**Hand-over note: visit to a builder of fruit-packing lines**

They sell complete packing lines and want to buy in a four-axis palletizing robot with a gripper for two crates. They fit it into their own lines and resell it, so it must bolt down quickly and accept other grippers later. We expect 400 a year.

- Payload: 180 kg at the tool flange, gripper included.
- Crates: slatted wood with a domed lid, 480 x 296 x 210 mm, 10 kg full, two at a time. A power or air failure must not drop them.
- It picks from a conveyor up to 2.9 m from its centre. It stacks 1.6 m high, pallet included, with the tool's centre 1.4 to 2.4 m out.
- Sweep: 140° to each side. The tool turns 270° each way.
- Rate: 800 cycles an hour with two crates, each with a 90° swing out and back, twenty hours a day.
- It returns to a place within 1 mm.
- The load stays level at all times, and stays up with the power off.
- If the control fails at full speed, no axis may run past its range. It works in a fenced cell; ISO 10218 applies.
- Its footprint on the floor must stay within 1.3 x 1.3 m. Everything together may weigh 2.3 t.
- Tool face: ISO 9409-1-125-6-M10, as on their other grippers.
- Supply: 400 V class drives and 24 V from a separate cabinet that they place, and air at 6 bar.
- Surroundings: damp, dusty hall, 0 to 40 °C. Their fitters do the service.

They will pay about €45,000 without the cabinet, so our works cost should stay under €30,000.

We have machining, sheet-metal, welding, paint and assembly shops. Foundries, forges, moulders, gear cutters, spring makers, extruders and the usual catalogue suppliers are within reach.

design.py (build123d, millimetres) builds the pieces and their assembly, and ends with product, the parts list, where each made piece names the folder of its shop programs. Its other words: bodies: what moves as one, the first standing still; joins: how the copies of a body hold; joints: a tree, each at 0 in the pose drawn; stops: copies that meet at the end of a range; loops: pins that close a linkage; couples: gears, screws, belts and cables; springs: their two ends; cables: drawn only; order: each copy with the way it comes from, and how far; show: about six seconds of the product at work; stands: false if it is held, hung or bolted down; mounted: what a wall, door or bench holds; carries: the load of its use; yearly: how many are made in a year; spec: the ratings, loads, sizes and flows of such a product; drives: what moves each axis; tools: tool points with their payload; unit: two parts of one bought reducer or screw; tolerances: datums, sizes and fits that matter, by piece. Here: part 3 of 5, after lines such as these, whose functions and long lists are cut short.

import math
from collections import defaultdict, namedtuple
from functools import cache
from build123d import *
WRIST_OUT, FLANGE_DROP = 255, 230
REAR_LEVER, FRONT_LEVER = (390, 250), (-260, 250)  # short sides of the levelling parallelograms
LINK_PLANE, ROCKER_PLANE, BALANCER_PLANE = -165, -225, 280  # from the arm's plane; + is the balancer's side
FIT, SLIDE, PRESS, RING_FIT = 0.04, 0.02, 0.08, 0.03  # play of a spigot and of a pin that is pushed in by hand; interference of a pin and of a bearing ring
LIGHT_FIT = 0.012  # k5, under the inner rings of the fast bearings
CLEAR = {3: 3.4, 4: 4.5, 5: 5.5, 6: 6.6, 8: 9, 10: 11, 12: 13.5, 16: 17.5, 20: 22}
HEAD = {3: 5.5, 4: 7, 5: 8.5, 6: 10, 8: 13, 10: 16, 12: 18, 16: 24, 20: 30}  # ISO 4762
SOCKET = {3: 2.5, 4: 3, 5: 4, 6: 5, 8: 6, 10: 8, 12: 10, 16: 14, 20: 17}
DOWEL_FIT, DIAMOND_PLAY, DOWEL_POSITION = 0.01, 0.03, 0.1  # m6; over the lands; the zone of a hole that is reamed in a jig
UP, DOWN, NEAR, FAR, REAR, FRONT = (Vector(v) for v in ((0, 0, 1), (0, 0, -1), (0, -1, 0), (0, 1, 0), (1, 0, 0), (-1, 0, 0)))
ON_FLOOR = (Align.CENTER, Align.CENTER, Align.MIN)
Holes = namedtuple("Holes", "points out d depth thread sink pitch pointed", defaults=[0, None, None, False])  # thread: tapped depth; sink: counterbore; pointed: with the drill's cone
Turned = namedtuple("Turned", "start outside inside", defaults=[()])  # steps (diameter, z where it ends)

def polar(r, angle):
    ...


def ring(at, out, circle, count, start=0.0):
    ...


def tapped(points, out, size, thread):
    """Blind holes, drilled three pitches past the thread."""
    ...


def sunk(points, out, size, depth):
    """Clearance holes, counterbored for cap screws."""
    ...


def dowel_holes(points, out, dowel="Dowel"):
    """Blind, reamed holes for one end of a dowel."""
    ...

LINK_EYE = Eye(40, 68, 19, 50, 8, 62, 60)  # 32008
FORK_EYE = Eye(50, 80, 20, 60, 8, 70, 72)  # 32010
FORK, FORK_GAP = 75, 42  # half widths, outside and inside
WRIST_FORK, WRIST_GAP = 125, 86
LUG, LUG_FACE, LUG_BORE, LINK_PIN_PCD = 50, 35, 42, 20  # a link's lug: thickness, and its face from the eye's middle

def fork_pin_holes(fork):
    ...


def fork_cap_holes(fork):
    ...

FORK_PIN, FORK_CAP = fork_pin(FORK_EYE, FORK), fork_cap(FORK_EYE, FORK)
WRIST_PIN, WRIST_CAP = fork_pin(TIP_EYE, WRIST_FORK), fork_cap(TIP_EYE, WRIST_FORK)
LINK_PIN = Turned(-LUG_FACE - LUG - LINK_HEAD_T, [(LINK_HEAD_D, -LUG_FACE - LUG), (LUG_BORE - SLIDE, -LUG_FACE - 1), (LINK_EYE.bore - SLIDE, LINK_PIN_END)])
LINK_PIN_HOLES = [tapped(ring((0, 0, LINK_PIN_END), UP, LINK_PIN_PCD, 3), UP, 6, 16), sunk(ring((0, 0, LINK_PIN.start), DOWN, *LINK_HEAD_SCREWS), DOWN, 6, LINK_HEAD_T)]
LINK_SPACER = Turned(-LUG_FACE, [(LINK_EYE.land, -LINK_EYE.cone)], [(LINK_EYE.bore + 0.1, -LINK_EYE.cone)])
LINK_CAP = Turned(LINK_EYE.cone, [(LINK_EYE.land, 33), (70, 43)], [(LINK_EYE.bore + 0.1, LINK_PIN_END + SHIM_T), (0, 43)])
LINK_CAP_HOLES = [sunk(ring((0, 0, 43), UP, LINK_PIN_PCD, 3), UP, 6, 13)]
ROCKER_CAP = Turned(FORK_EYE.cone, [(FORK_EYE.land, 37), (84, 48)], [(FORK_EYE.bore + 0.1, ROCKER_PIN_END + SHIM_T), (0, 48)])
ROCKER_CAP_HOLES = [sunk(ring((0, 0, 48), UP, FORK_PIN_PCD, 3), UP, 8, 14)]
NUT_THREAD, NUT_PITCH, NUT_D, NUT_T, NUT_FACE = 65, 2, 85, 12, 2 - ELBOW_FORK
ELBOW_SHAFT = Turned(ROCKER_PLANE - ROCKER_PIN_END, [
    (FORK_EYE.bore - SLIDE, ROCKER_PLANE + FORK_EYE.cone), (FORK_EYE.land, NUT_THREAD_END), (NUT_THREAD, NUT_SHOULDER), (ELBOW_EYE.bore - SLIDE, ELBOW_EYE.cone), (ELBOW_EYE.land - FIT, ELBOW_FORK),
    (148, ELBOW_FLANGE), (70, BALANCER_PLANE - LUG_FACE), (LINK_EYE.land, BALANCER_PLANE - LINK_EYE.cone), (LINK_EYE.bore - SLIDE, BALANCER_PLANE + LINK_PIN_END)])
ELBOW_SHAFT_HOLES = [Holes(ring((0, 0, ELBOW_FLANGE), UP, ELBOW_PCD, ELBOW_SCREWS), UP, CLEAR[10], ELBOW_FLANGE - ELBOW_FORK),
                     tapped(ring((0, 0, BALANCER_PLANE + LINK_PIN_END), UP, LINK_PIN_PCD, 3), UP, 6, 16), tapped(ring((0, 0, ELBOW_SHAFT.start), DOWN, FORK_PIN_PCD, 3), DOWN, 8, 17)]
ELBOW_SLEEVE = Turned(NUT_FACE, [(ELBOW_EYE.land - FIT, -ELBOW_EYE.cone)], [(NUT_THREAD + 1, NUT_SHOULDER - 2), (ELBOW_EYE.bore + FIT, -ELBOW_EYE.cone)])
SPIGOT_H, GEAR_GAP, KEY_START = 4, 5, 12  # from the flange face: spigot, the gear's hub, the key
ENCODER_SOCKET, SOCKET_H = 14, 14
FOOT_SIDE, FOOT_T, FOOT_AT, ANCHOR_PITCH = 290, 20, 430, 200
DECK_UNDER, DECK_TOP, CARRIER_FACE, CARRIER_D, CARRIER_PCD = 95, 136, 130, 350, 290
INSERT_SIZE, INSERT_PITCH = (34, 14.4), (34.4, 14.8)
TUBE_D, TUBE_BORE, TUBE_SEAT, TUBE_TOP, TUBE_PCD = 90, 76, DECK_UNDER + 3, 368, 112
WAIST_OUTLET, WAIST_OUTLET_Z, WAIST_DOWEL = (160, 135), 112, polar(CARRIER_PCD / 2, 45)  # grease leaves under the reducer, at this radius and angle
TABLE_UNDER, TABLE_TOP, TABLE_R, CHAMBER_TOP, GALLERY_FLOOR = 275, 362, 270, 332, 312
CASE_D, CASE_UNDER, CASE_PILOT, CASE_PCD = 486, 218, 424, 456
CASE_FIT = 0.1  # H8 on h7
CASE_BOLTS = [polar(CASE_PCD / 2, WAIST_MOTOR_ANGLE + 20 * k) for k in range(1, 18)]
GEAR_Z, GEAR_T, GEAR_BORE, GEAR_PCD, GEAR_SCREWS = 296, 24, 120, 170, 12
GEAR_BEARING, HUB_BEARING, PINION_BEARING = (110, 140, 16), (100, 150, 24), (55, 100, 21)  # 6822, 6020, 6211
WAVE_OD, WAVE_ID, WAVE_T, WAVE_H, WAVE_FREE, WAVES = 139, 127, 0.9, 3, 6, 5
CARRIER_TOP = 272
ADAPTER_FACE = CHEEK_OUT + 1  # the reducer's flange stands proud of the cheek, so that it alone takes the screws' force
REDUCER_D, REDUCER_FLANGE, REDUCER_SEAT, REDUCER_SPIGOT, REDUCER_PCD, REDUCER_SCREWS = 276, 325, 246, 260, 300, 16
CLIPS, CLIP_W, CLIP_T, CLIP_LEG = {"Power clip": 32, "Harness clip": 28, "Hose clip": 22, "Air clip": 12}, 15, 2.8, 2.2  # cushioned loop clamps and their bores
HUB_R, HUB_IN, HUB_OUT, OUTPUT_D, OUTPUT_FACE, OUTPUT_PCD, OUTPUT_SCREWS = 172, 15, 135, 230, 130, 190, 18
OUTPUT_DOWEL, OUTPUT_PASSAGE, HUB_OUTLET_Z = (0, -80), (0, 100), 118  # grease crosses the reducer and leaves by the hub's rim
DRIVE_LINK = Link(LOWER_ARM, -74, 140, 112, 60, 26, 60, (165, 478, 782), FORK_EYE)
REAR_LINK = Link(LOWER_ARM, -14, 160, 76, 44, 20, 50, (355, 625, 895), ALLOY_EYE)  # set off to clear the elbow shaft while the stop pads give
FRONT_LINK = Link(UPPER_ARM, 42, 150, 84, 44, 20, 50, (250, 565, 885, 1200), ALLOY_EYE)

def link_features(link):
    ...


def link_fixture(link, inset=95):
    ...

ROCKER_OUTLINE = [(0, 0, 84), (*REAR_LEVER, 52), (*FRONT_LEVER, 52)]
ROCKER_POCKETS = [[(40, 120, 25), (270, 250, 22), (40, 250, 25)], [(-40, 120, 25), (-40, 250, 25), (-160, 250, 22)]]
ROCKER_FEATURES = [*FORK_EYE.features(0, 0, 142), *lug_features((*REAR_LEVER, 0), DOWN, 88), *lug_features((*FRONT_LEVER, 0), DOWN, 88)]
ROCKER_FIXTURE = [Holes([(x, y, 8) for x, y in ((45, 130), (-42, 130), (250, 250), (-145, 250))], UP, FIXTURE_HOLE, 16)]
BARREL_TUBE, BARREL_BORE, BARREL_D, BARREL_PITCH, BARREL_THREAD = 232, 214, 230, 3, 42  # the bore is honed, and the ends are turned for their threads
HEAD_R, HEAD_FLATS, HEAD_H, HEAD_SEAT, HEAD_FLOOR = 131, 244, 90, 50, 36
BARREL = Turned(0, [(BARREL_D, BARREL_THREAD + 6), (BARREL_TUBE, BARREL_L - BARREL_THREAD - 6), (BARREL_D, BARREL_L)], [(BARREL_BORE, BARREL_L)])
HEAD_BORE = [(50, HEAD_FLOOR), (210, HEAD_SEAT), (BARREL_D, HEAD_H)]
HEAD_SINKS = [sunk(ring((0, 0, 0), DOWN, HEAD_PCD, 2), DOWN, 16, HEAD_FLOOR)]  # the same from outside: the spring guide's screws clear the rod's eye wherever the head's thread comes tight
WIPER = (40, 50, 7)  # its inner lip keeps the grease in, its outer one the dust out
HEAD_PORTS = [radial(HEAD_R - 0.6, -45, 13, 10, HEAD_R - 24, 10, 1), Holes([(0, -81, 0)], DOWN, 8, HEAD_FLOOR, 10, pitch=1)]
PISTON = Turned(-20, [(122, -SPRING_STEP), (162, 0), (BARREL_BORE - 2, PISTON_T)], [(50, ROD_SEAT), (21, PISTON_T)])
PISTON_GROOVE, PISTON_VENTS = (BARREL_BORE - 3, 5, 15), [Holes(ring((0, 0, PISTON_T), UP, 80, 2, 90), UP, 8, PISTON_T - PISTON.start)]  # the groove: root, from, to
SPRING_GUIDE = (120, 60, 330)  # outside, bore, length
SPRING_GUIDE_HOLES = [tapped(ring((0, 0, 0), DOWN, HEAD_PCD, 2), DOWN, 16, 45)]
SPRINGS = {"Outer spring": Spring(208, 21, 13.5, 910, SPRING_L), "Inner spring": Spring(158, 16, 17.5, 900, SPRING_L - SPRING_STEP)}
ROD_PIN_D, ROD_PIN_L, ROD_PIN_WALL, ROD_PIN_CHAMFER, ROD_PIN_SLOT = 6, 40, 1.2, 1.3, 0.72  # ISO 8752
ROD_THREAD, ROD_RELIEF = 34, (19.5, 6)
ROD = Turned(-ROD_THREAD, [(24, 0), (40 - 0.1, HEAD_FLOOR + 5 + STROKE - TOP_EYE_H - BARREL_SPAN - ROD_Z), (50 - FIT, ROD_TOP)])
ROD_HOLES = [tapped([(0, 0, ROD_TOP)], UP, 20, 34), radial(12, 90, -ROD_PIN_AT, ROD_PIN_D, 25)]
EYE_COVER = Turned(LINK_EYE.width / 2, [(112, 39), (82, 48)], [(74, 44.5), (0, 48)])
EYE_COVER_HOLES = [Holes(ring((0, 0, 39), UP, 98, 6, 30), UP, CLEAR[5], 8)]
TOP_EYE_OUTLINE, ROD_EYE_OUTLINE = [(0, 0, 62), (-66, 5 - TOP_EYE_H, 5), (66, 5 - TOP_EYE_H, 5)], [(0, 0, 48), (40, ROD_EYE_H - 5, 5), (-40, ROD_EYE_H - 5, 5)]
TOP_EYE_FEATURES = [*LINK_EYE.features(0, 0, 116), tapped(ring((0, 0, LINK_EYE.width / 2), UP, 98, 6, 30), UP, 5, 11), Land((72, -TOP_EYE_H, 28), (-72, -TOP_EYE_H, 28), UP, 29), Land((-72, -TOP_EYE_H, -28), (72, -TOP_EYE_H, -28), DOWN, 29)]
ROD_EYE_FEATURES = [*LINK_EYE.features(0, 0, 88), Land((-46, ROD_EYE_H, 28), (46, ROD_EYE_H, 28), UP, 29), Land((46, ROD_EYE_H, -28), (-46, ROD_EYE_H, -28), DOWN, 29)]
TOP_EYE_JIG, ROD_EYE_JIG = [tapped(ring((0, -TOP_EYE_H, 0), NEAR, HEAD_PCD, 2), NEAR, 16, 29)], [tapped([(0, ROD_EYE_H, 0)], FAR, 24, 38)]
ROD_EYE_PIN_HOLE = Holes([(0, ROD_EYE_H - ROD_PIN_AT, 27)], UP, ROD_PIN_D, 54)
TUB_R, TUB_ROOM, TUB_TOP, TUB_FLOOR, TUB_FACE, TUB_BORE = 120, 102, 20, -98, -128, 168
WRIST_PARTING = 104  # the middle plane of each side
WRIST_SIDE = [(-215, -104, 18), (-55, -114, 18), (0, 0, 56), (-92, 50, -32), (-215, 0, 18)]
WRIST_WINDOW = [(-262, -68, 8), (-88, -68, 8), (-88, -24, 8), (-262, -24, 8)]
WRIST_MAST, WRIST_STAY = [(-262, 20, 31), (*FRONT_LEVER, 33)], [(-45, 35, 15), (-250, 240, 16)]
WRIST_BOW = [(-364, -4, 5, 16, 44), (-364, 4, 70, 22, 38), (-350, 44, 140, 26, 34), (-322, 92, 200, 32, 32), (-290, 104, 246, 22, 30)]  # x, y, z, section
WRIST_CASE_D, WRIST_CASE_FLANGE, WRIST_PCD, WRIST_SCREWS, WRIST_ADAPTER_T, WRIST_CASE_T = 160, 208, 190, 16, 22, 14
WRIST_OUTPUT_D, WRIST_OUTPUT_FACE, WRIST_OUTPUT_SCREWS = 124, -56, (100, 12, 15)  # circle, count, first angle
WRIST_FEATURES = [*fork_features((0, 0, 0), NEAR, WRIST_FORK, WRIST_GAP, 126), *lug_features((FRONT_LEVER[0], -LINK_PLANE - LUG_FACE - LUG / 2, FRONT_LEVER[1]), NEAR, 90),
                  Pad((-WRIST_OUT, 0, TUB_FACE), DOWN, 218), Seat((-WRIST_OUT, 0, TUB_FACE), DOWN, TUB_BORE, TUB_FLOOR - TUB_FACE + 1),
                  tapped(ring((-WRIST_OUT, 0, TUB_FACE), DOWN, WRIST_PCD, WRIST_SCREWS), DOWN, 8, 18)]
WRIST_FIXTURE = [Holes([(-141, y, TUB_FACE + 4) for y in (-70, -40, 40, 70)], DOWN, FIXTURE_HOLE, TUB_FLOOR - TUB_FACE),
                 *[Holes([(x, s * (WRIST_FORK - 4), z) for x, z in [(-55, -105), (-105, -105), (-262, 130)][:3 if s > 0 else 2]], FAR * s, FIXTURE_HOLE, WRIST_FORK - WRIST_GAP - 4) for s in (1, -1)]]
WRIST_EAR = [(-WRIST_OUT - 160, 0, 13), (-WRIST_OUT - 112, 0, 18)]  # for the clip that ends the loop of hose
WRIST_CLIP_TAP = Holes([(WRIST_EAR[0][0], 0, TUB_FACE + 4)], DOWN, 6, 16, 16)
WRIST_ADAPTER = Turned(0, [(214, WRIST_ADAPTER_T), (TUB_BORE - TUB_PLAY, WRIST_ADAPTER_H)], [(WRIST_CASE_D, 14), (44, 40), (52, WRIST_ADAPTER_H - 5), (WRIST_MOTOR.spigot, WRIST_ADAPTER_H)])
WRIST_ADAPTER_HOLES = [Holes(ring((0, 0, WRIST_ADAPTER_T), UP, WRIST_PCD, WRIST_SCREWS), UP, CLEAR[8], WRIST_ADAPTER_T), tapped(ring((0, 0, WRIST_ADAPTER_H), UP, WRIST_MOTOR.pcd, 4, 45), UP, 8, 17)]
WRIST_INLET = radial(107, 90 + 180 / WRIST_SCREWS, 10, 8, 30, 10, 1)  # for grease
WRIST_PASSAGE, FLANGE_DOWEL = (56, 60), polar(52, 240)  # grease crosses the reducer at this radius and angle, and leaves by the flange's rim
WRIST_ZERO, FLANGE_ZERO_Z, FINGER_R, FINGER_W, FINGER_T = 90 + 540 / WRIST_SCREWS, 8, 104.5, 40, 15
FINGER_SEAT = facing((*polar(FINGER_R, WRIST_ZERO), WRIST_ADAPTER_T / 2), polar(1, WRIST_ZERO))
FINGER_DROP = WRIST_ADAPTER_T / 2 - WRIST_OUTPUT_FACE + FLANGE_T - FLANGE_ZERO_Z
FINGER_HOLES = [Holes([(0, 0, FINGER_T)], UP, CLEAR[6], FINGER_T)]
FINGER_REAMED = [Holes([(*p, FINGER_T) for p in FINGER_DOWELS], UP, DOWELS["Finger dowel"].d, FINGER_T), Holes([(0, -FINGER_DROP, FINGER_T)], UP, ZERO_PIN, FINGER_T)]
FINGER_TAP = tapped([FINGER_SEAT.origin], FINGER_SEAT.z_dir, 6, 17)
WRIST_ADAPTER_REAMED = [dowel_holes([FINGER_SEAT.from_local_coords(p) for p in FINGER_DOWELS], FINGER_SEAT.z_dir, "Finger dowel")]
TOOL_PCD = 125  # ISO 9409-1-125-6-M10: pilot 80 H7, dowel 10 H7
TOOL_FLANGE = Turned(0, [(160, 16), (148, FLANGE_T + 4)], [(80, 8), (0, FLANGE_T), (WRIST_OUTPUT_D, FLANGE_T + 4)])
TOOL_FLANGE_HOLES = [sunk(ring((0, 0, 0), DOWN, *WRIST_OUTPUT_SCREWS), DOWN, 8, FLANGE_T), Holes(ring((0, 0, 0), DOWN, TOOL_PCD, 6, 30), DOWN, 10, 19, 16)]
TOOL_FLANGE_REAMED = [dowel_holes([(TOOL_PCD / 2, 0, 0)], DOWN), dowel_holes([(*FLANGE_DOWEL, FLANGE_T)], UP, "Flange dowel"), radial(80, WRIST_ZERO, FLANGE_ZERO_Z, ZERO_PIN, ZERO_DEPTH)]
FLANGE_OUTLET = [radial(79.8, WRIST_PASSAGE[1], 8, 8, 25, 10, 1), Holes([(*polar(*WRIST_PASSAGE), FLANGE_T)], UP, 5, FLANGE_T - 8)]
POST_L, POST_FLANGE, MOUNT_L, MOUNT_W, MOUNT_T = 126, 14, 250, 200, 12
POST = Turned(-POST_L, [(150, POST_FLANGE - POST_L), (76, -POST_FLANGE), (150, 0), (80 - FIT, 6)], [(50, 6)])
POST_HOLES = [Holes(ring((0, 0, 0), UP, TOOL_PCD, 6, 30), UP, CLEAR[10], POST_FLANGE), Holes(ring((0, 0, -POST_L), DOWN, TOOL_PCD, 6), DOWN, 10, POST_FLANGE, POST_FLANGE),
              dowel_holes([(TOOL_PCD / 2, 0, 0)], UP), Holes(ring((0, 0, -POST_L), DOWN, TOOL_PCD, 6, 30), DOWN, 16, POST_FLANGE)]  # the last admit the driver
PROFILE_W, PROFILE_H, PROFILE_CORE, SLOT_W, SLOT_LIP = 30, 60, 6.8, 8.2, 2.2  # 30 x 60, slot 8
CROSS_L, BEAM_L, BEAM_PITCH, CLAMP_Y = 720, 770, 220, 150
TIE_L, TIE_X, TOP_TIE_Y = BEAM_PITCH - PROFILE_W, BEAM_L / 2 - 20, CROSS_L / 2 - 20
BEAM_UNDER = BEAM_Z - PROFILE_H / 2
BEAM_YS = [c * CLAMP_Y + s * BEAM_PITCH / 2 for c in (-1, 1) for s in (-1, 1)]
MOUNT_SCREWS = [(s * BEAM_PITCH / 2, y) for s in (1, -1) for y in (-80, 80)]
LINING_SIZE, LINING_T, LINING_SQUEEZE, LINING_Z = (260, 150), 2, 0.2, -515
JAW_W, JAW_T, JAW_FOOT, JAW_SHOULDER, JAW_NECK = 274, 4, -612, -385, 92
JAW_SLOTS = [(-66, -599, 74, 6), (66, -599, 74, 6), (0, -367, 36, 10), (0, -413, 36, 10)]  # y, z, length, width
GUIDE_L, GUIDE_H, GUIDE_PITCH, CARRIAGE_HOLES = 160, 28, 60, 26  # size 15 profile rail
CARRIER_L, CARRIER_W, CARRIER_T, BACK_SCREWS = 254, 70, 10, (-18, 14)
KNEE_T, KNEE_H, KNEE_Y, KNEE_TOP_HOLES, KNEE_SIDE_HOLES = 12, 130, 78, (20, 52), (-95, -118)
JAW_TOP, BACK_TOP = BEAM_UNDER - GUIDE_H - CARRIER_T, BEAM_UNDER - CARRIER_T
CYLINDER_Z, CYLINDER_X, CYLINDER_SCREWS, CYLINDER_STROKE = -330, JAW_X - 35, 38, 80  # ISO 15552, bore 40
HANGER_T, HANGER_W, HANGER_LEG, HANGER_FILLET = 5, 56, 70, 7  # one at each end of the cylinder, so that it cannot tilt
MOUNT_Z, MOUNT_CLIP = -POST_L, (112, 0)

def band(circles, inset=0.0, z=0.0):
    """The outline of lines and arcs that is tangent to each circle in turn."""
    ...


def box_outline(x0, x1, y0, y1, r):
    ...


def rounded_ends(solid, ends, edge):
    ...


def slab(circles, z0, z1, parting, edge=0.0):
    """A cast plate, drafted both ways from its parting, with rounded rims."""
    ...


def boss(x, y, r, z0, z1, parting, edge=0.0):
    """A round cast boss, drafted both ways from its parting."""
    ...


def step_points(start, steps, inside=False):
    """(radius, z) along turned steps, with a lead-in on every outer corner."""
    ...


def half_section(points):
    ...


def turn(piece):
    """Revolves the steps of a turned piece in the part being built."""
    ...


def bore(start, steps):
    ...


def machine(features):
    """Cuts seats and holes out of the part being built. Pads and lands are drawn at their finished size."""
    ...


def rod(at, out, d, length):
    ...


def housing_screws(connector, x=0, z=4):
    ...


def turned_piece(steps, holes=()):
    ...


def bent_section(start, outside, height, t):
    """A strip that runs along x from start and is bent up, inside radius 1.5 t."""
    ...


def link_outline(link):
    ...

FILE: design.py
def link_body(link, stock=0.0):
    half, flange, rib = link.thick / 2, 11, 14
    with BuildPart() as body:
        add(slab(link_outline(link), -half, half, 0, 4))
        trough = slab([(x, y, r - flange) for x, y, r in link_outline(link)], link.web / 2, half + 8, half + 8)
        stations = [link.eye_r + 5, *link.ribs, link.length - link.eye_r - 5]
        for a, b in zip(stations, stations[1:]):
            pocket = (trough & slab(box_outline(a + rib / 2, b - rib / 2, -300, 300, 10), 0, half + 10, half + 10)).solid()
            uprights = [e for e in pocket.edges() if abs((e % 0).Z) > 0.9 and min(abs(e.center().X - a), abs(e.center().X - b)) < rib / 2 + 1]
            pocket = rounded_ends(pocket.fillet(12, uprights), [link.web / 2], 5)
            add([pocket, pocket.mirror(Plane.XY)], mode=Mode.SUBTRACT)
        add([boss(x, 0, link.eye_r, -link.eye.width / 2 - stock, link.eye.width / 2 + stock, 0) for x in (0, link.length)])
    return body.part


def ribbed_link(link):
    with BuildPart() as piece:
        add(link_body(link))
        machine(link_features(link) + link_fixture(link))
    return piece.part


def make_drive_link():
    return ribbed_link(DRIVE_LINK)


def make_rear_link():
    return ribbed_link(REAR_LINK)


def make_front_link():
    return ribbed_link(FRONT_LINK)


def rocker_body(stock=0.0):
    with BuildPart() as body:
        add(slab(ROCKER_OUTLINE, -20, 20, 0, 5))
        add([slab(p, *sorted((8 * s, 25 * s)), 25 * s, 5) for p in ROCKER_POCKETS for s in (1, -1)], mode=Mode.SUBTRACT)
        add(boss(0, 0, 70, -FORK_EYE.width / 2 - stock, FORK_EYE.width / 2 + stock, 0))
        add([boss(x, y, 43, -LUG / 2 - stock, LUG / 2 + stock, 0) for x, y in (REAR_LEVER, FRONT_LEVER)])
    return body.part


def make_rocker():
    with BuildPart() as rocker:
        add(rocker_body())
        machine(ROCKER_FEATURES + ROCKER_FIXTURE)
    return rocker.part


def make_elbow_shaft():
    return turned_piece(ELBOW_SHAFT, ELBOW_SHAFT_HOLES)


def make_elbow_sleeve():
    return turned_piece(ELBOW_SLEEVE)


def make_rocker_cap():
    return turned_piece(ROCKER_CAP, ROCKER_CAP_HOLES)


def make_fork_pin():
    return turned_piece(FORK_PIN, fork_pin_holes(FORK))


def make_fork_cap():
    return turned_piece(FORK_CAP, fork_cap_holes(FORK))


def make_wrist_pin():
    return turned_piece(WRIST_PIN, fork_pin_holes(WRIST_FORK))


def make_wrist_cap():
    return turned_piece(WRIST_CAP, fork_cap_holes(WRIST_FORK))


def make_link_pin():
    return turned_piece(LINK_PIN, LINK_PIN_HOLES)


def make_link_spacer():
    return turned_piece(LINK_SPACER)


def make_link_cap():
    return turned_piece(LINK_CAP, LINK_CAP_HOLES)


# ================================================================ balancer
def make_balancer_barrel():
    return turned_piece(BARREL)


def head_body(stock=0.0):
    rim = BARREL_D / 2 + 5
    with BuildPart() as body:
        revolve(half_section([(0, -stock), (HEAD_R - 8 - stock, -stock), (HEAD_R - 0.8, 7), (HEAD_R, HEAD_FLOOR), (HEAD_R - 0.4, HEAD_SEAT), (rim - 0.3 * stock, HEAD_H + stock), (0, HEAD_H + stock)]), Axis.Z)
        half = HEAD_FLATS / 2 + 1
        add(slab(box_outline(-half, half, -half, half, 10), -10, HEAD_H + 10, HEAD_FLOOR), mode=Mode.INTERSECT)  # spanner flats
    return body.part


def make_balancer_head():
    with BuildPart() as head:
        add(head_body())
        bore(0, HEAD_BORE)
        machine(HEAD_SINKS + HEAD_PORTS)
    return head.part


def eye_body(outline, stock=0.0):
    foot = outline[1][1] + math.copysign(5 + stock, outline[1][1])
    with BuildPart() as body:
        add(slab([outline[0], *[(x, y + math.copysign(12, y), r) for x, y, r in outline[1:]]], -27, 27, 0, 3))
        add(boss(0, 0, outline[0][2] - 5, -LINK_EYE.width / 2 - stock, LINK_EYE.width / 2 + stock, 0))
        limit = box_outline(-100, 100, -abs(foot), abs(foot), 5)
        add(slab(limit, -40, 40, 0) if stock else Solid.extrude(Face(band(limit, z=-40)), (0, 0, 80)), mode=Mode.INTERSECT)
    return body.part


def make_top_eye():
    with BuildPart() as eye:
        add(eye_body(TOP_EYE_OUTLINE))
        machine(TOP_EYE_FEATURES + TOP_EYE_JIG)
    return eye.part


def make_rod_eye():
    with BuildPart() as eye:
        add(eye_body(ROD_EYE_OUTLINE))
        machine(ROD_EYE_FEATURES + ROD_EYE_JIG + [ROD_EYE_PIN_HOLE])
    return eye.part


def make_eye_cover():
    return turned_piece(EYE_COVER, EYE_COVER_HOLES)


def make_balancer_rod():
    neck, wide = ROD_RELIEF
    with BuildPart() as piece:
        turn(ROD)
        revolve(half_section([(neck / 2, -wide), (neck, -wide), (neck, 0), (neck / 2, 0)]), Axis.Z, mode=Mode.SUBTRACT)
        machine(ROD_HOLES)
    return piece.part


def make_piston():
    with BuildPart() as piston:
        turn(PISTON)
        revolve(half_section(sleeve(BARREL_BORE, *PISTON_GROOVE)), Axis.Z, mode=Mode.SUBTRACT)
        machine(PISTON_VENTS)
    return piston.part


def make_spring_guide():
    outside, inside, length = SPRING_GUIDE
    return revolved(sleeve(outside, inside, 0, length), holes=SPRING_GUIDE_HOLES)


def coil(spring):
    with BuildPart() as tube:
        Cylinder(spring.outside / 2, spring.fitted, align=ON_FLOOR)
        Cylinder(spring.outside / 2 - spring.wire, spring.fitted, align=ON_FLOOR, mode=Mode.SUBTRACT)
    return tube.part


def make_outer_spring():
    return coil(SPRINGS["Outer spring"])


def make_inner_spring():
    return coil(SPRINGS["Inner spring"])


# ================================================================ wrist
def wrist_body(stock=0.0):
    side, lug = Plane.XZ, LINK_PLANE + LUG_FACE
    with BuildPart() as body:
        add(slab([(-WRIST_OUT, 0, TUB_R), (-150, 24 - TUB_R, 20), (-150, TUB_R - 24, 20)], TUB_FACE + 4, TUB_TOP, -50, 5))
        add(boss(-WRIST_OUT, 0, 108, TUB_FACE - stock, TUB_FLOOR, TUB_FLOOR))
        for s in (1, -1):
            add(side * slab(WRIST_SIDE, *sorted((s * (WRIST_GAP + 2), s * (WRIST_FORK - 4))), s * WRIST_PARTING, 4))
            add(side * boss(0, 0, 62, *sorted((s * WRIST_GAP, s * (WRIST_FORK + stock))), s * WRIST_PARTING))
        add(slab(WRIST_EAR, TUB_FACE + 4, TUB_FACE + 4 + WRIST_CLIP_TAP.depth, TUB_FACE + 4))
        add(side * slab(WRIST_MAST, -119, -90, -WRIST_PARTING, 5))
        add(side * slab(WRIST_STAY, -117, -92, -WRIST_PARTING, 5))
        add(Solid.make_loft([band(box_outline(x - a / 2, x + a / 2, y - b / 2, y + b / 2, 6), z=z) for x, y, z, a, b in WRIST_BOW]))
        add(side * boss(*FRONT_LEVER, 44, lug - stock, lug + LUG + stock, -WRIST_PARTING))
        add(wrist_rooms(), mode=Mode.SUBTRACT)
    return body.part


def wrist_rooms():
    return [slab([(-WRIST_OUT, 0, TUB_ROOM), (-100, -62, 20), (-100, 62, 20)], TUB_FLOOR, 60, 60, 5), Plane.XZ * Solid.extrude(Face(band(WRIST_WINDOW, z=-WRIST_FORK)), (0, 0, 2 * WRIST_FORK))]


def make_wrist_housing():
    with BuildPart() as housing:
        add(wrist_body())
        machine(WRIST_FEATURES + WRIST_FIXTURE + [WRIST_CLIP_TAP])
    return housing.part


def make_wrist_adapter():
    with BuildPart() as adapter:
        turn(WRIST_ADAPTER)
        split(bisect_by=FINGER_SEAT, keep=Keep.BOTTOM)
        machine(WRIST_ADAPTER_HOLES + WRIST_ADAPTER_REAMED + [WRIST_INLET, FINGER_TAP])
    return adapter.part


def make_zero_finger():
    half = FINGER_W / 2 - 3
    with BuildPart() as finger:
        extrude(Face(band([(0, -FINGER_DROP, 10), (half, -7, 3), (half, 7, 3), (-half, 7, 3), (-half, -7, 3)])), FINGER_T)
        machine(FINGER_HOLES + FINGER_REAMED)
    return finger.part


def make_tool_flange():
    return turned_piece(TOOL_FLANGE, TOOL_FLANGE_HOLES + TOOL_FLANGE_REAMED + FLANGE_OUTLET)


# ================================================================ gripper
def make_gripper_post():
    return turned_piece(POST, POST_HOLES)


MOUNT_HOLES = [Holes(ring((0, 0, MOUNT_T), UP, TOOL_PCD, 6), UP, CLEAR[10], MOUNT_T), Holes([(*p, MOUNT_T) for p in MOUNT_SCREWS], UP, CLEAR[6], MOUNT_T),
               Holes([(*MOUNT_CLIP, MOUNT_T)], UP, 6, MOUNT_T, MOUNT_T)]


def make_gripper_mount():
    with BuildPart() as plate:
        with BuildSketch():
            RectangleRounded(MOUNT_L, MOUNT_W, 10)
            with GridLocations(MOUNT_L, 2 * BEAM_YS[2], 2, 2):  # room for the frame's screws
                SlotOverall(52, 22, mode=Mode.SUBTRACT)
        extrude(amount=MOUNT_T)
        machine(MOUNT_HOLES)
    return plate.part


def profile_outline():
    """Corner points of the 30 x 60 section with its six slots."""
    slot = [(-SLOT_W / 2, 0), (-SLOT_W / 2, SLOT_LIP), (-8.2, SLOT_LIP), (-8.2, 5), (-4.2, 9), (4.2, 9), (8.2, 5), (8.2, SLOT_LIP), (SLOT_W / 2, SLOT_LIP), (SLOT_W / 2, 0)]
    points = []
    for k in range(4):
        along, across = (PROFILE_W / 2, PROFILE_H / 2)[::-1 if k % 2 else 1]
        side = [(1.5 - along, 0), *[(c + u, v) for c in ((-15, 15) if k % 2 else (0,)) for u, v in slot], (along - 1.5, 0)]
        points += [Vector(u, v - across).rotate(Axis.Z, 90 * k) for u, v in side]
    return [(round(p.X, 2), round(p.Y, 2)) for p in points]


PROFILE_VOID = [(-12.8, -4.5), (-8.5, -4.5), (-4, -9), (4, -9), (8.5, -4.5), (12.8, -4.5), (12.8, 4.5), (8.5, 4.5), (4, 9), (-4, 9), (-8.5, 4.5), (-12.8, 4.5)]
PROFILE_CORES = [(0, -15), (0, 15)]
CROSS_HOLES = [Holes([(PROFILE_W / 2, y, s * TOP_TIE_Y) for _, y in PROFILE_CORES for s in (1, -1)], REAR, CLEAR[8], PROFILE_W), Holes([(0, PROFILE_H / 2, z) for z in BEAM_YS], FAR, CLEAR[6], PROFILE_H)]
BEAM_HOLES = [Holes([(PROFILE_W / 2, y, TIE_X) for _, y in PROFILE_CORES], REAR, CLEAR[8], PROFILE_W)]
TIE_HOLES = [Holes([(x, y, s * TIE_L / 2) for x, y in PROFILE_CORES], UP * s, 8, 20, 20) for s in (1, -1)]


def profile(length, holes):
    with BuildPart() as beam:
        with BuildSketch():
            Polygon(*profile_outline(), align=None)
            Polygon(*PROFILE_VOID, align=None, mode=Mode.SUBTRACT)
            with Locations(*PROFILE_CORES):
                Circle(PROFILE_CORE / 2, mode=Mode.SUBTRACT)
        extrude(amount=length / 2, both=True)
        machine(holes)
    return beam.part


def make_cross_beam():
    return profile(CROSS_L, CROSS_HOLES)


def make_clamp_beam():
    return profile(BEAM_L, BEAM_HOLES)


def make_tie_beam():
    return profile(TIE_L, TIE_HOLES)


KNEE_SCREWS = Holes([(x - CARRIER_W / 2, s * KNEE_Y, CARRIER_T) for x in KNEE_TOP_HOLES for s in (1, -1)], UP, CLEAR[6], CARRIER_T)
JAW_CARRIER_HOLES = [KNEE_SCREWS, Holes([(a * CARRIAGE_HOLES / 2, s * BEAM_PITCH / 2 + b * CARRIAGE_HOLES / 2, 0) for s in (1, -1) for a in (1, -1) for b in (1, -1)], DOWN, CLEAR[4], CARRIER_T)]
BACK_CARRIER_HOLES = [KNEE_SCREWS, Holes([(x, s * BEAM_PITCH / 2, 0) for s in (1, -1) for x in BACK_SCREWS], DOWN, CLEAR[6], CARRIER_T)]
KNEE_HOLES = [tapped([(x, 0, KNEE_T / 2) for x in KNEE_TOP_HOLES], FAR, 6, 13), Holes([(0, y, KNEE_T / 2) for y in KNEE_SIDE_HOLES], FRONT, 6, 18, 15)]


def carrier(holes):
    with BuildPart() as bar:
        with BuildSketch():
            RectangleRounded(CARRIER_W, CARRIER_L + 6, 5)
        extrude(amount=CARRIER_T)
        machine(holes)
    return bar.part


def make_jaw_carrier():
    return carrier(JAW_CARRIER_HOLES)


def make_back_carrier():
    return carrier(BACK_CARRIER_HOLES)


def make_jaw_knee():
    with BuildPart() as knee:
        with BuildSketch():
            Polygon((0, 0), (0, -KNEE_H), (24, -KNEE_H), (24, -100), (CARRIER_W, -22), (CARRIER_W, 0), align=None)
            add(Face(band([(18, -31, 5), (18, -66, 5), (40, -31, 5)])), mode=Mode.SUBTRACT)
        extrude(amount=KNEE_T)
        machine(KNEE_HOLES)
    return knee.part

def jaw_plate(moving):
    """x across the crate, y down from the tool face."""
    top, foot, half = -(JAW_TOP if moving else BACK_TOP), -JAW_FOOT, JAW_W / 2
    with BuildPart() as plate:
        with BuildSketch() as blank:
            if moving:
                side = [(JAW_NECK / 2, top - 6), (KNEE_Y + 14, -JAW_SHOULDER - 4), (half, -JAW_SHOULDER + 12), (half, foot)]
                Polygon(*side, *[(-x, y) for x, y in side[::-1]], align=None)
                with Locations((0, -CYLINDER_Z)):
                    Circle(CLEAR[12] / 2, mode=Mode.SUBTRACT)
                for y, z, length, width in JAW_SLOTS:
                    with Locations((y, -z)):
                        SlotOverall(length, width, mode=Mode.SUBTRACT)
            else:
                Polygon((half, top), (half, foot), (-half, foot), (-half, top), align=None)
                with Locations((0, top + 56)):
                    RectangleRounded(96, 84, 8, mode=Mode.SUBTRACT)
            fillet(blank.vertices().group_by(Axis.Y)[-1], 5)
            with Locations(*[(s * KNEE_Y, top - z) for s in (1, -1) for z in KNEE_SIDE_HOLES]):
                Circle(CLEAR[6] / 2, mode=Mode.SUBTRACT)
        extrude(amount=JAW_T)
    return plate.part


def make_jaw_lining():
    with BuildPart() as lining:
        with BuildSketch():
            RectangleRounded(*LINING_SIZE, 6)
        extrude(amount=LINING_T)
    return lining.part


def make_clamp_plate():
    return jaw_plate(True)


def make_back_plate():
    return jaw_plate(False)


HANGER_DROP, HANGER_REACH = BEAM_UNDER - CYLINDER_Z, HANGER_W / 2 + 4 * HANGER_T
HANGER_HOLES = [(0, 0, 35.5), *[(a * CYLINDER_SCREWS / 2, b * CYLINDER_SCREWS / 2, CLEAR[6]) for a in (1, -1) for b in (1, -1)]]


def hanger_foot():
    """With the leg's root, as far as the bend."""
    with BuildSketch() as foot:
        RectangleRounded(CARRIER_L - 4, HANGER_W, 5)
        Rectangle(HANGER_LEG, HANGER_REACH - 2.5 * HANGER_T, align=(Align.CENTER, Align.MIN))
        fillet([foot.vertices().sort_by_distance((s * HANGER_LEG / 2, HANGER_W / 2))[0] for s in (1, -1)], HANGER_FILLET)
        with GridLocations(BEAM_PITCH, 30, 2, 2):
            Circle(CLEAR[6] / 2, mode=Mode.SUBTRACT)
    return foot.sketch


def make_cylinder_hanger():
    with BuildPart() as hanger:
        extrude(hanger_foot(), HANGER_T)
        extrude(Plane.YZ * bent_section(0, HANGER_REACH, HANGER_DROP + 32, HANGER_T), HANGER_LEG / 2, both=True)
        add([rod((x, 0, HANGER_DROP + z), FAR, d, 2 * HANGER_REACH) for x, z, d in HANGER_HOLES], mode=Mode.SUBTRACT)
    return hanger.part


# ================================================================ bought parts
def revolved(*outlines, holes=()):
    with BuildPart() as piece:
        for points in outlines:
            revolve(half_section(points), Axis.Z)
        machine(holes)
    return piece.part


def sleeve(outside, inside, z0, z1):
    return [(inside / 2, z0), (outside / 2, z0), (outside / 2, z1), (inside / 2, z1)]


def hexagon(flats, z):
    return Face(Wire.make_polygon([(*polar(flats / math.sqrt(3), 60 * k), z) for k in range(6)]))


def make_screw(d, length, head=None):
    across, high, key = head or (HEAD[d], d, SOCKET[d])
    with BuildPart() as screw:
        crown = [(across / 2, 0.2 * high), (0.3 * across, high)] if head else [(across / 2, 0.9 * high), (across / 2 - 0.1 * high, high)]
        revolve(half_section([(0, -length), (d / 2 - 0.5, -length), (d / 2, 0.5 - length), (d / 2, 0), (across / 2, 0), *crown, (0, high)]), Axis.Z)
        extrude(hexagon(key, high), -0.55 * high, mode=Mode.SUBTRACT)
    return screw.part


def raceway(eye, z):
    """Radius of a taper bearing's outer raceway at z from the cup's back."""
    return eye.od / 2 - 0.44 * (eye.od - eye.bore) / 2 + z * math.tan(math.radians(15))


def make_cup(eye):
    wide = 0.77 * eye.wide
    return revolved([(raceway(eye, 0), 0), (eye.od / 2 - 1, 0), (eye.od / 2, 1), (eye.od / 2, wide), (raceway(eye, wide), wide)])


def make_cone(eye):
    """The inner ring, with the envelope of its rollers."""
    r, low, high, rib = eye.bore / 2, 2, 0.8 * eye.wide, eye.land / 2 + 3
    return revolved([(r, 0.5), (r + 4, 0.5), (r + 4, low), (raceway(eye, low) - 0.04, low), (raceway(eye, high) - 0.04, high), (rib, high + 1), (rib, eye.wide), (r + 1, eye.wide), (r, eye.wide - 1)])


def make_ball_ring(size, outer):
    bore_d, od, w = size
    pitch_r, ball = (bore_d + od) / 4, 0.15 * (od - bore_d)
    seat, rim, s = (od / 2, pitch_r + 0.6 * ball, -1) if outer else (bore_d / 2, pitch_r - 0.6 * ball, 1)
    with BuildPart() as race:
        revolve(half_section([(rim, 0), (seat + s, 0), (seat, 1), (seat, w - 1), (seat + s, w), (rim, w)]), Axis.Z)
        with Locations((0, 0, w / 2)):  # the track, or the balls' envelope
            Torus(pitch_r, ball + 0.04 * outer, mode=Mode.SUBTRACT if outer else Mode.ADD)
    return race.part


SEALS = {size[0]: size for size in ((35, 52, 7), (50, 68, 8), (60, 80, 8), (90, 110, 12), (100, 125, 12))}


def make_lip_seal(shaft, od, w):
    r, h = shaft / 2, (od - shaft) / 2
    rim = [(0.93, 0), (1, 0.1), (1, 0.9), (0.93, 1), (0.72, 1), (0.72, 0.28)]
    lip = [(0.3, 0.28), (0.4, 0.66), (0.25, 0.95), (0, 0.72), (0.2, 0.28), (0.22, 0)]
    return revolved([(r + a * h, b * w) for a, b in rim] + [(r + a * w, b * w) for a, b in lip])


def make_wiper():
    (r, rim), w = (ROD.outside[1][0] / 2 - 0.6, WIPER[1] / 2), WIPER[2]
    return revolved([(r, 0), (rim - 0.4, 0), (rim, 0.6), (rim, w), (rim - 1.4, w), (rim - 1.8, w / 2), (r + 2.4, w / 2), (r + 1.2, w), (r, w - 0.8), (r + 1, w / 2 - 1)])


def make_wave_spring():
    half = (WAVE_H - WAVE_T) / 2
    rims = [Edge.make_spline([(*polar(d / 2, a), half + polar(half, WAVES * a)[0]) for a in range(0, 360, 6)], periodic=True) for d in (WAVE_ID, WAVE_OD)]
    with BuildPart() as spring:
        extrude(Face.make_surface_from_curves(*rims), amount=WAVE_T, dir=UP)
    return spring.part


def make_o_ring(bore_d):
    with BuildPart() as cord:
        Torus(bore_d / 2 + 1.5, 1.5)
    return cord.part


def motor_sockets(m):
    return Plane((0, -m.side / 2 - 2, m.length - 36), x_dir=DOWN, z_dir=NEAR), Plane((0, -m.cap_d / 2 - 2, m.length + m.cap - 18), x_dir=DOWN, z_dir=NEAR)


def motor_holes(m):
    return Holes(ring((0, 0, m.flange), UP, m.pcd, 4, 45), UP, CLEAR[m.screw], m.flange)


def shaft_screw(m):
    return 8 if m.shaft > 30 else 6


def screw_heads(points, size):
    """A bought unit's own screws, on the part being built."""
    add([Pos(p) * (rod((0, 0, 0), UP, HEAD[size], size) - Solid.extrude(hexagon(SOCKET[size], size / 2), (0, 0, size))) for p in points])


def make_stator(m):
    with BuildPart() as stator:
        with BuildSketch():
            Rectangle(m.side, m.side)
            Circle(m.corner / 2, mode=Mode.INTERSECT)
        extrude(amount=m.flange)
        for z0, z1, less in ((m.flange, m.flange + 22, 4), (m.flange + 22, m.length - m.brake - 36, 8), (m.length - m.brake - 36, m.length, 4)):  # end shield, laminations, brake housing
            with BuildSketch(Plane.XY.offset(z0)):
                Rectangle(m.side - less, m.side - less)
                with PolarLocations(m.pcd / 2 + 18, 4, 45):
                    Circle(18 + 0.9 * m.screw, mode=Mode.SUBTRACT)
                with GridLocations(m.side / 6, 0, 4, 1):  # ribs
                    Rectangle(6, m.side - 4)
                with GridLocations(0, m.side / 6, 1, 4):
                    Rectangle(m.side - 4, 6)
            extrude(amount=z1 - z0)
        screw_heads(ring((0, 0, m.length), UP, 0.86 * m.side, 8, 22.5), 5)
        power = motor_sockets(m)[0]
        add([rod((0, 0, 0), DOWN, m.spigot - FIT, SPIGOT_H), power * Solid.make_box(46, 46, 10, Plane((-23, -23, -10))), rod(power.origin, NEAR, m.socket, SOCKET_H)])
        bore(-SPIGOT_H, [(m.shaft + 5.06, 30), (0.55 * m.side, m.length - m.brake - 40), (20.06, m.length - m.brake - 22), (0.66 * m.side, m.length - 10), (22, m.length)])
        machine([motor_holes(m)])
    return stator.part


def key_place(m):
    return Plane((m.shaft / 2 - 0.6 * m.key[1], 0, -KEY_START - m.key[2] / 2), x_dir=UP, z_dir=REAR).location


def make_key(m):
    with BuildPart() as key:
        with BuildSketch():
            SlotOverall(m.key[2], m.key[0])
        extrude(amount=m.key[1])
    return key.part


def rotor_holes(m):
    return [Holes([(0, 0, -m.reach)], DOWN, shaft_screw(m), 19, 19)]


def make_rotor(m):
    key = make_key(m)
    with BuildPart() as rotor:
        turn(Turned(-m.reach, [(m.shaft - 0.02, -SPIGOT_H), (m.shaft + 5, 30.1), (0.55 * m.side - 1.5, m.length - m.brake - 40.1), (20, m.length + 30)]))
        add(key_place(m) * key, mode=Mode.SUBTRACT)
        machine(rotor_holes(m))
    return rotor.part


def make_brake(m):
    face = m.length - m.brake - 10
    return revolved(sleeve(0.66 * m.side, 44, face, m.length - 10), sleeve(0.58 * m.side, 20.4, face - 10, face))


def make_encoder(m):
    with BuildPart() as encoder:
        turn(Turned(m.length, [(m.cap_d + 8, m.length + 12), (m.cap_d, m.length + m.cap)], [(20.4, m.length + 32), (m.cap_d - 8, m.length + m.cap - 4), (0, m.length + m.cap)]))
        socket = motor_sockets(m)[1].origin
        add([rod(socket, FAR, 22, 5), rod(socket, NEAR, ENCODER_SOCKET, 10)])
        screw_heads(ring((0, 0, m.length + m.cap), UP, m.cap_d - 14, 4, 45), 4)
    return encoder.part


PLUG_OUTLET, ENCODER_OUTLET = (44, 0, 44), (0, 0, 34)


def make_power_plug(m):
    with BuildPart() as plug:
        turn(Turned(0, [(m.socket + 10, 22), (m.socket + 4, 60)], [(m.socket, SOCKET_H + 1), (0, 60)]))
        add(rod((0, 0, PLUG_OUTLET[2]), REAR, 26, PLUG_OUTLET[0]))
    return plug.part


def make_encoder_plug():
    return turned_piece(Turned(0, [(20, 16), (15, ENCODER_OUTLET[2])], [(ENCODER_SOCKET, 11), (0, ENCODER_OUTLET[2])]))


def make_input_gear(m, d, length):
    """The reducer's own input pinion, keyed on the motor's shaft."""
    with BuildPart() as gear:
        turn(Turned(-length, [(d, -GEAR_GAP)], [(HEAD[shaft_screw(m)] + 2, -m.reach - 15), (CLEAR[shaft_screw(m)], -m.reach), (m.shaft, -GEAR_GAP)]))
        add(Solid.make_box(m.shaft / 2 + 0.4 * m.key[1] + 0.2, m.key[0], 60, Plane((0, -m.key[0] / 2, -KEY_START - m.key[2] - 4))), mode=Mode.SUBTRACT)
    return gear.part


def reducer_case(outside, bore_d, rib, holes, groove=None):
    """The ring of pins; rib is the room of the main bearings and the discs."""
    (d, z0, z1), r = rib, bore_d / 2 + 0.05
    with BuildPart() as case:
        revolve(half_section([*outside, (r, outside[-1][1]), (r, z1 + 0.05), (d / 2 + 0.05, z1 + 0.05), (d / 2 + 0.05, z0 - 0.05), (r, z0 - 0.05), (r, outside[0][1])]), Axis.Z)
        if groove:
            revolve(half_section(sleeve(groove[0] + 8.4, groove[0], groove[1] - 2.4, groove[1])), Axis.Z, mode=Mode.SUBTRACT)
        machine(holes)
    return case.part


WAIST_RIB, SHOULDER_RIB, WRIST_RIB = (390, 158, 256), (254, 156, 232), (144, -40, 0)
WAIST_RING, SHOULDER_RING, WRIST_RING = (429, TABLE_UNDER), (265, ADAPTER_FACE), (165, 0)  # O-rings: bore, face
WAIST_CASE_HOLES = sunk([(*p, CASE_UNDER) for p in CASE_BOLTS], DOWN, 12, TABLE_UNDER - CASE_UNDER)
WAIST_CARRIER_HOLES = [Holes(ring((0, 0, CARRIER_FACE), DOWN, CARRIER_PCD, 12), DOWN, 16, 34, 34)]
WAIST_INPUT_HOLES = [Holes(ring((0, 0, GEAR_Z), UP, GEAR_PCD, GEAR_SCREWS), UP, 6, 15, 15)]
SHOULDER_OUTPUT_HOLES = Holes(ring((0, 0, 245), UP, OUTPUT_PCD, OUTPUT_SCREWS), UP, CLEAR[16], 245 - OUTPUT_FACE)
WRIST_CASE_HOLES = Holes(ring((0, 0, -WRIST_CASE_T), DOWN, WRIST_PCD, WRIST_SCREWS), DOWN, CLEAR[8], WRIST_CASE_T)
WRIST_OUTPUT_HOLES = [Holes(ring((0, 0, WRIST_OUTPUT_FACE), DOWN, *WRIST_OUTPUT_SCREWS), DOWN, 8, 18, 18)]


def make_waist_case():
    outside = step_points(DECK_TOP + 6, [(430, CASE_UNDER), (CASE_D, TABLE_UNDER), (CASE_PILOT - CASE_FIT, TABLE_UNDER + 5)])
    return reducer_case(outside, CARRIER_D, WAIST_RIB, [WAIST_CASE_HOLES], WAIST_RING)


def make_waist_carrier():
    d, z0, z1 = WAIST_RIB
    seat = CARRIER_TOP - GEAR_BEARING[2]
    return turned_piece(Turned(CARRIER_FACE, [(CARRIER_D - FIT, z0), (d, z1), (CARRIER_D - FIT, CARRIER_TOP)], [(TUBE_D + 0.4, 212), (111, seat - 2), (130, seat), (GEAR_BEARING[1] + SLIDE, CARRIER_TOP)]),
                        [*WAIST_CARRIER_HOLES, dowel_holes([(*WAIST_DOWEL, CARRIER_FACE)], DOWN), Holes([(*polar(*WAIST_OUTLET), CARRIER_FACE)], DOWN, 12, CARRIER_TOP - CARRIER_FACE)])


def make_waist_input():
    top = CHAMBER_TOP + GEAR_BEARING[2]
    steps = [(108, CARRIER_TOP - GEAR_BEARING[2]), (GEAR_BEARING[0] + LIGHT_FIT, CARRIER_TOP), (118, GEAR_Z - 15), (190, GEAR_Z), (GEAR_BORE - FIT, GEAR_Z + GEAR_T), (118, CHAMBER_TOP), (GEAR_BEARING[0] + LIGHT_FIT, top)]
    return turned_piece(Turned(215, steps, [(96, top)]), WAIST_INPUT_HOLES)


def make_shoulder_case():
    outside = step_points(HUB_OUT + 5, [(REDUCER_D - FIT, REDUCER_SEAT), (REDUCER_FLANGE, ADAPTER_FACE), (REDUCER_SPIGOT - FIT, ADAPTER_FACE + 5)])
    holes = Holes(ring((0, 0, ADAPTER_FACE), UP, REDUCER_PCD, REDUCER_SCREWS), UP, CLEAR[12], ADAPTER_FACE - REDUCER_SEAT)
    return reducer_case(outside, OUTPUT_D, SHOULDER_RIB, [holes], SHOULDER_RING)


def make_shoulder_output():
    d, z0, z1 = SHOULDER_RIB
    return turned_piece(Turned(OUTPUT_FACE, [(OUTPUT_D - FIT, z0), (d, z1), (OUTPUT_D - FIT, 245)], [(0, 190), (52, 245)]),
                        [SHOULDER_OUTPUT_HOLES, dowel_holes([(*OUTPUT_DOWEL, OUTPUT_FACE)], DOWN), Holes([(*OUTPUT_PASSAGE, OUTPUT_FACE)], DOWN, 6, SHOULDER_OUTPUT_HOLES.depth)])


def make_wrist_case():
    outside = step_points(WRIST_OUTPUT_FACE + 8, [(WRIST_CASE_D + 8, -WRIST_CASE_T), (WRIST_CASE_FLANGE, 0), (WRIST_CASE_D - FIT, 10)])
    return reducer_case(outside, WRIST_OUTPUT_D, WRIST_RIB, [WRIST_CASE_HOLES], WRIST_RING)


def make_wrist_output():
    d, z0, z1 = WRIST_RIB
    return turned_piece(Turned(WRIST_OUTPUT_FACE, [(WRIST_OUTPUT_D - FIT, z0), (d, z1), (WRIST_OUTPUT_D - FIT, 8)], [(0, -24), (37, 8)]),
                        [*WRIST_OUTPUT_HOLES, dowel_holes([(*FLANGE_DOWEL, WRIST_OUTPUT_FACE)], DOWN, "Flange dowel"), Holes([(*polar(*WRIST_PASSAGE), WRIST_OUTPUT_FACE)], DOWN, 5, 8 - WRIST_OUTPUT_FACE)])


def make_fitting(thread, length, flats, high, nose, tall):
    """A screw-in part with a hexagon: plug or hose fitting."""
    with BuildPart() as fitting:
        extrude(hexagon(flats, 0), high)
        add([rod((0, 0, 0), DOWN, thread, length), rod((0, 0, 0), UP, nose, tall)])
    return fitting.part


GREASE_NIPPLE_D = 8  # thread, major diameter
GREASE_NIPPLE_DEEP = 5.5  # length of the thread
GREASE_NIPPLE_AF = 9  # hexagon, across flats
GREASE_NIPPLE_BODY = 3  # height of the hexagon
GREASE_NIPPLE_ANGLE = 0  # the head's lean from the thread's axis
GREASE_NIPPLE_Z = 3  # height at which the head's axis leaves the thread's
GREASE_NIPPLE_OUT = 0  # along the head's axis to its foot
GREASE_NIPPLE_HEAD = 6.5  # diameter of the head's bead, which the coupler grips


def make_grease_nipple(d=GREASE_NIPPLE_D, flats=GREASE_NIPPLE_AF):
    lean = math.radians(GREASE_NIPPLE_ANGLE)
    along = (math.sin(lean), 0, math.cos(lean))
    with BuildPart() as nipple:
        Cylinder(d / 2, GREASE_NIPPLE_DEEP, align=(Align.CENTER, Align.CENTER, Align.MAX))
        chamfer(nipple.edges().group_by(Axis.Z)[0], 0.6)
        with BuildSketch():
            RegularPolygon(flats / 2, 6, major_radius=False, rotation=30)  # a flat faces +x
        extrude(amount=GREASE_NIPPLE_BODY)
        with BuildSketch(Plane(origin=(0, 0, GREASE_NIPPLE_Z), x_dir=(along[2], 0, -along[0]), z_dir=(0, -1, 0))):  # half the head
            f = GREASE_NIPPLE_OUT
            Polygon((0, 0), (3, 0), (3, f), (2.45, f + 1.4), (2.45, f + 2.8), (GREASE_NIPPLE_HEAD / 2, f + 3.8), (GREASE_NIPPLE_HEAD / 2, f + 4.9), (1.6, f + 7.5), (0, f + 7.5), align=None)
        revolve(axis=Axis((0, 0, GREASE_NIPPLE_Z), along))
        with Locations(Plane(origin=(0, 0, GREASE_NIPPLE_Z), x_dir=(along[2], 0, -along[0]), z_dir=along).offset(GREASE_NIPPLE_OUT + 7.5)):
            Cylinder(1, 1, mode=Mode.SUBTRACT)
            with Locations((0, 0, -0.9)):
                Sphere(0.9)  # the ball that closes it
        with Locations((0, 0, -GREASE_NIPPLE_DEEP)):
            Cylinder(1.25, GREASE_NIPPLE_DEEP + GREASE_NIPPLE_Z, align=(Align.CENTER, Align.CENTER, Align.MIN), mode=Mode.SUBTRACT)
    return nipple.part


def make_taper_plug(d, length):
    with BuildPart() as plug:
        add(rod((0, 0, 0), DOWN, d, length))
        extrude(hexagon(d / 2, 0), -length / 2, mode=Mode.SUBTRACT)
    return plug.part


def make_dowel(size):
    with BuildPart() as dowel:
        Cylinder((size.d + DOWEL_FIT) / 2, size.length, align=ON_FLOOR)
        chamfer(dowel.edges().filter_by(GeomType.CIRCLE), size.d / 20)
    return dowel.part


def make_diamond_pin(size):
    """A round shank, and a head with four flats that leave two lands on the y axis."""
    r, flank = (size.d - DIAMOND_PLAY) / 2, math.tan(math.radians(30))
    waist = size.land / 2 + flank * math.sqrt(r ** 2 - (size.land / 2) ** 2)
    with BuildPart() as pin:
        Cylinder(r, size.length, align=ON_FLOOR)
        chamfer(pin.edges().group_by(Axis.Z)[-1], size.d / 10)
        with BuildSketch():
            Polygon((waist, 0), (0, waist / flank), (-waist, 0), (0, -waist / flank), align=None)
        extrude(amount=size.length, mode=Mode.INTERSECT)
        Cylinder((size.d + DOWEL_FIT) / 2, size.depth - 0.5, align=ON_FLOOR)
        chamfer(pin.edges().group_by(Axis.Z)[0], size.d / 20)
    return pin.part


def make_rod_pin():
    with BuildPart() as pin:
        with Locations((0, 0, -ROD_PIN_L / 2)):
            Cylinder(ROD_PIN_D / 2, ROD_PIN_L)
            chamfer(pin.edges().filter_by(GeomType.CIRCLE), ROD_PIN_CHAMFER, 0.5 * ROD_PIN_WALL)
            Cylinder(ROD_PIN_D / 2 - ROD_PIN_WALL, ROD_PIN_L, mode=Mode.SUBTRACT)
        with Locations((0, -ROD_PIN_D / 2, -ROD_PIN_L / 2)):
            Box(ROD_PIN_SLOT, ROD_PIN_D, ROD_PIN_L, mode=Mode.SUBTRACT)
    return pin.part


def make_elbow_nut():
    with BuildPart() as nut:
        turn(Turned(-NUT_T, [(NUT_D, 0)], [(NUT_THREAD, 0)]))
        with PolarLocations(NUT_D / 2, 4):
            Box(6, 7, 2 * NUT_T, mode=Mode.SUBTRACT)
    return nut.part


def clip_centre(name):
    """The lines run along y through this point; the screw is on the z axis."""
    return Vector(-CLIPS[name] / 2 - CLIP_T - 7, 0, CLIPS[name] / 2 + CLIP_T)


def make_clip(name):
    centre = clip_centre(name)
    with BuildPart() as clip:
        with BuildSketch(Plane.XZ):
            with Locations((centre.X, 0)):
                Rectangle(CLIP_W / 2 - centre.X, CLIP_LEG, align=Align.MIN)
            with Locations((centre.X, centre.Z)):
                Circle(centre.Z)
                Circle(CLIPS[name] / 2, mode=Mode.SUBTRACT)
        extrude(amount=CLIP_W / 2, both=True)
        Hole(CLEAR[6] / 2)
    return clip.part


EARTH_HOLE = 6.4  # hole in the palm
EARTH_B = 10  # palm width
EARTH_T = 1.7  # palm thickness
EARTH_L = 23  # length overall
EARTH_TUBE = 5.5  # tube diameter
EARTH_INNER = 3.8  # tube bore
EARTH_BARREL = 8  # tube length for the crimp
EARTH_WIRE = (EARTH_L - EARTH_B / 2, 0, EARTH_TUBE / 2)


def make_earth_lug():
    end = EARTH_L - EARTH_B / 2
    with BuildPart() as lug:
        with BuildSketch():
            Circle(EARTH_B / 2)
            with Locations((EARTH_B / 4, 0)):
                Rectangle(EARTH_B / 2 + 0.2, EARTH_B)
            Circle(EARTH_HOLE / 2, mode=Mode.SUBTRACT)
        extrude(amount=EARTH_T)
        with BuildSketch(Plane.YZ.offset(EARTH_B / 2)):  # the flat palm opens into the tube
            with Locations((0, EARTH_T / 2)):
                RectangleRounded(EARTH_B, EARTH_T, 0.2 * EARTH_T)
        with BuildSketch(Plane.YZ.offset(end - EARTH_BARREL)):
            with Locations((0, EARTH_TUBE / 2)):
                RectangleRounded(EARTH_TUBE, EARTH_TUBE, EARTH_TUBE / 2 - 0.02)  # as good as round
        loft()
        with BuildSketch(Plane.YZ.offset(end - EARTH_BARREL)):
            with Locations((0, EARTH_TUBE / 2)):
                Circle(EARTH_TUBE / 2)
        extrude(amount=EARTH_BARREL)
        with BuildSketch(Plane.YZ.offset(end)):
            with Locations((0, EARTH_TUBE / 2)):
                Circle(EARTH_INNER / 2)
        extrude(amount=-EARTH_BARREL, mode=Mode.SUBTRACT)
        with Locations((end - EARTH_BARREL + 1.3, 0, EARTH_TUBE)):
            Cylinder(0.8, EARTH_TUBE, mode=Mode.SUBTRACT)  # to see that the wire is home
    return lug.part


def make_anchor():
    with BuildPart() as anchor:
        extrude(hexagon(30, 3), 17)
        add([rod((0, 0, -FOOT_T), UP, 20, FOOT_T + 44), rod((0, 0, 0), UP, 44, 3)])
    return anchor.part


def make_rod_nut():
    with BuildPart() as nut:
        extrude(hexagon(18, 0), 10.8)
        Cylinder(8.4, 14.4, align=ON_FLOOR)
        Hole(6)
    return nut.part


HOOD_OUTLET = (0, 0, 128)


def make_connector_housing(connector, leads=0):
    """leads: so many pairs of modules stand at the back in place of one insert."""
    (w, h), insert = connector.body, [v - 2 for v in connector.cutout]
    with BuildPart() as housing:
        for size, z0, z1 in ((connector.flange, 0, 4), (connector.body, 4, 28), (insert, 0, 40)):
            with BuildSketch(Plane.XY.offset(z0)):
                RectangleRounded(*size, 4)
            extrude(amount=z1 - z0)
        with BuildSketch():
            if leads:
                with GridLocations(*INSERT_PITCH, 2, leads):
                    Rectangle(*INSERT_SIZE)
            else:
                RectangleRounded(*insert, 4)
        extrude(amount=-14)
        with Locations((0, 0, 12)), GridLocations(w / 2, h + 3, 2, 2):  # latches
            Box(14, 3, 34, align=ON_FLOOR)
        machine([Holes(housing_screws(connector), UP, CLEAR[4], 4)])
    return housing.part


def make_connector_hood(connector):
    (w, h), top = connector.body, connector.gland + 16
    with BuildPart() as hood:
        for size, z in (((w, h), 28), ((w, h), 62), ((top, min(h, top)), 100)):
            with BuildSketch(Plane.XY.offset(z)):
                RectangleRounded(*size, 5)
        loft(ruled=True)
        extrude(hexagon(connector.gland + 4, 100), 16)
        add(rod((0, 0, 100), UP, connector.gland, HOOD_OUTLET[2] - 100))
        with BuildSketch(Plane.XY.offset(28)):
            RectangleRounded(*[v - 1.8 for v in connector.cutout], 4)
        extrude(amount=13, mode=Mode.SUBTRACT)
    return hood.part


WASHER_T, SEALING_RING_T = 3, 1.5


def make_slot_nut(d):
    """z = 0 is the profile's face."""
    with BuildPart() as nut:
        with BuildSketch(Plane.YZ):
            half = [(3.95, -0.4), (3.95, -SLOT_LIP), (7.9, -SLOT_LIP), (7.9, -4.9), (4.8, -8)]
            Polygon(*half[::-1], *[(-x, y) for x, y in half], align=None)
        extrude(amount=10, both=True)
        Hole(d / 2)
    return nut.part


def make_end_cap():
    with BuildPart() as cap:
        with BuildSketch():
            RectangleRounded(PROFILE_W, PROFILE_H, 2)
        extrude(amount=4)
        add([rod((*p, 0), DOWN, PROFILE_CORE + PRESS, 9) for p in PROFILE_CORES])
    return cap.part


GUIDE_HOLES = Holes([(k * GUIDE_PITCH, 0, 15) for k in (-1, 0, 1)], UP, CLEAR[4], 15, sink=(7.5, 5.3))
CARRIAGE_TAPS = [Holes(ring((0, 0, GUIDE_H), UP, CARRIAGE_HOLES * math.sqrt(2), 4, 45), UP, 4, 5, 5)]


def guide_section(play):
    half = [(7.5 + play, 0), (7.5 + play, 5 + play), (5.5 + play, 7), (5.5 + play, 9), (7.5 + play, 11 - play), (7.5 + play, 15 + play)]
    return Plane.YZ * Face(Wire.make_polygon(half + [(-x, y) for x, y in half[::-1]]))


def make_guide_rail():
    with BuildPart() as rail:
        extrude(guide_section(0), GUIDE_L / 2, both=True)
        machine([GUIDE_HOLES])
    return rail.part


def make_carriage():
    with BuildPart() as carriage:
        with Locations((0, 0, 4.3)):
            Box(39.4, 34, GUIDE_H - 4.3, align=ON_FLOOR)
            Box(61.4, 32, GUIDE_H - 5.3, align=ON_FLOOR)
        extrude(guide_section(0.05), 40, both=True, mode=Mode.SUBTRACT)
        machine(CARRIAGE_TAPS)
    return carriage.part


CYLINDER_L, CYLINDER_CAP, PORT_D, PORT_PITCH = 105 + CYLINDER_STROKE, 33, 13.16, 1.337  # ports G1/4
CYLINDER_PORTS = Holes([(0, 27, -CYLINDER_CAP / 2), (0, 27, CYLINDER_CAP / 2 - CYLINDER_L)], FAR, PORT_D, 10, 10, pitch=PORT_PITCH)
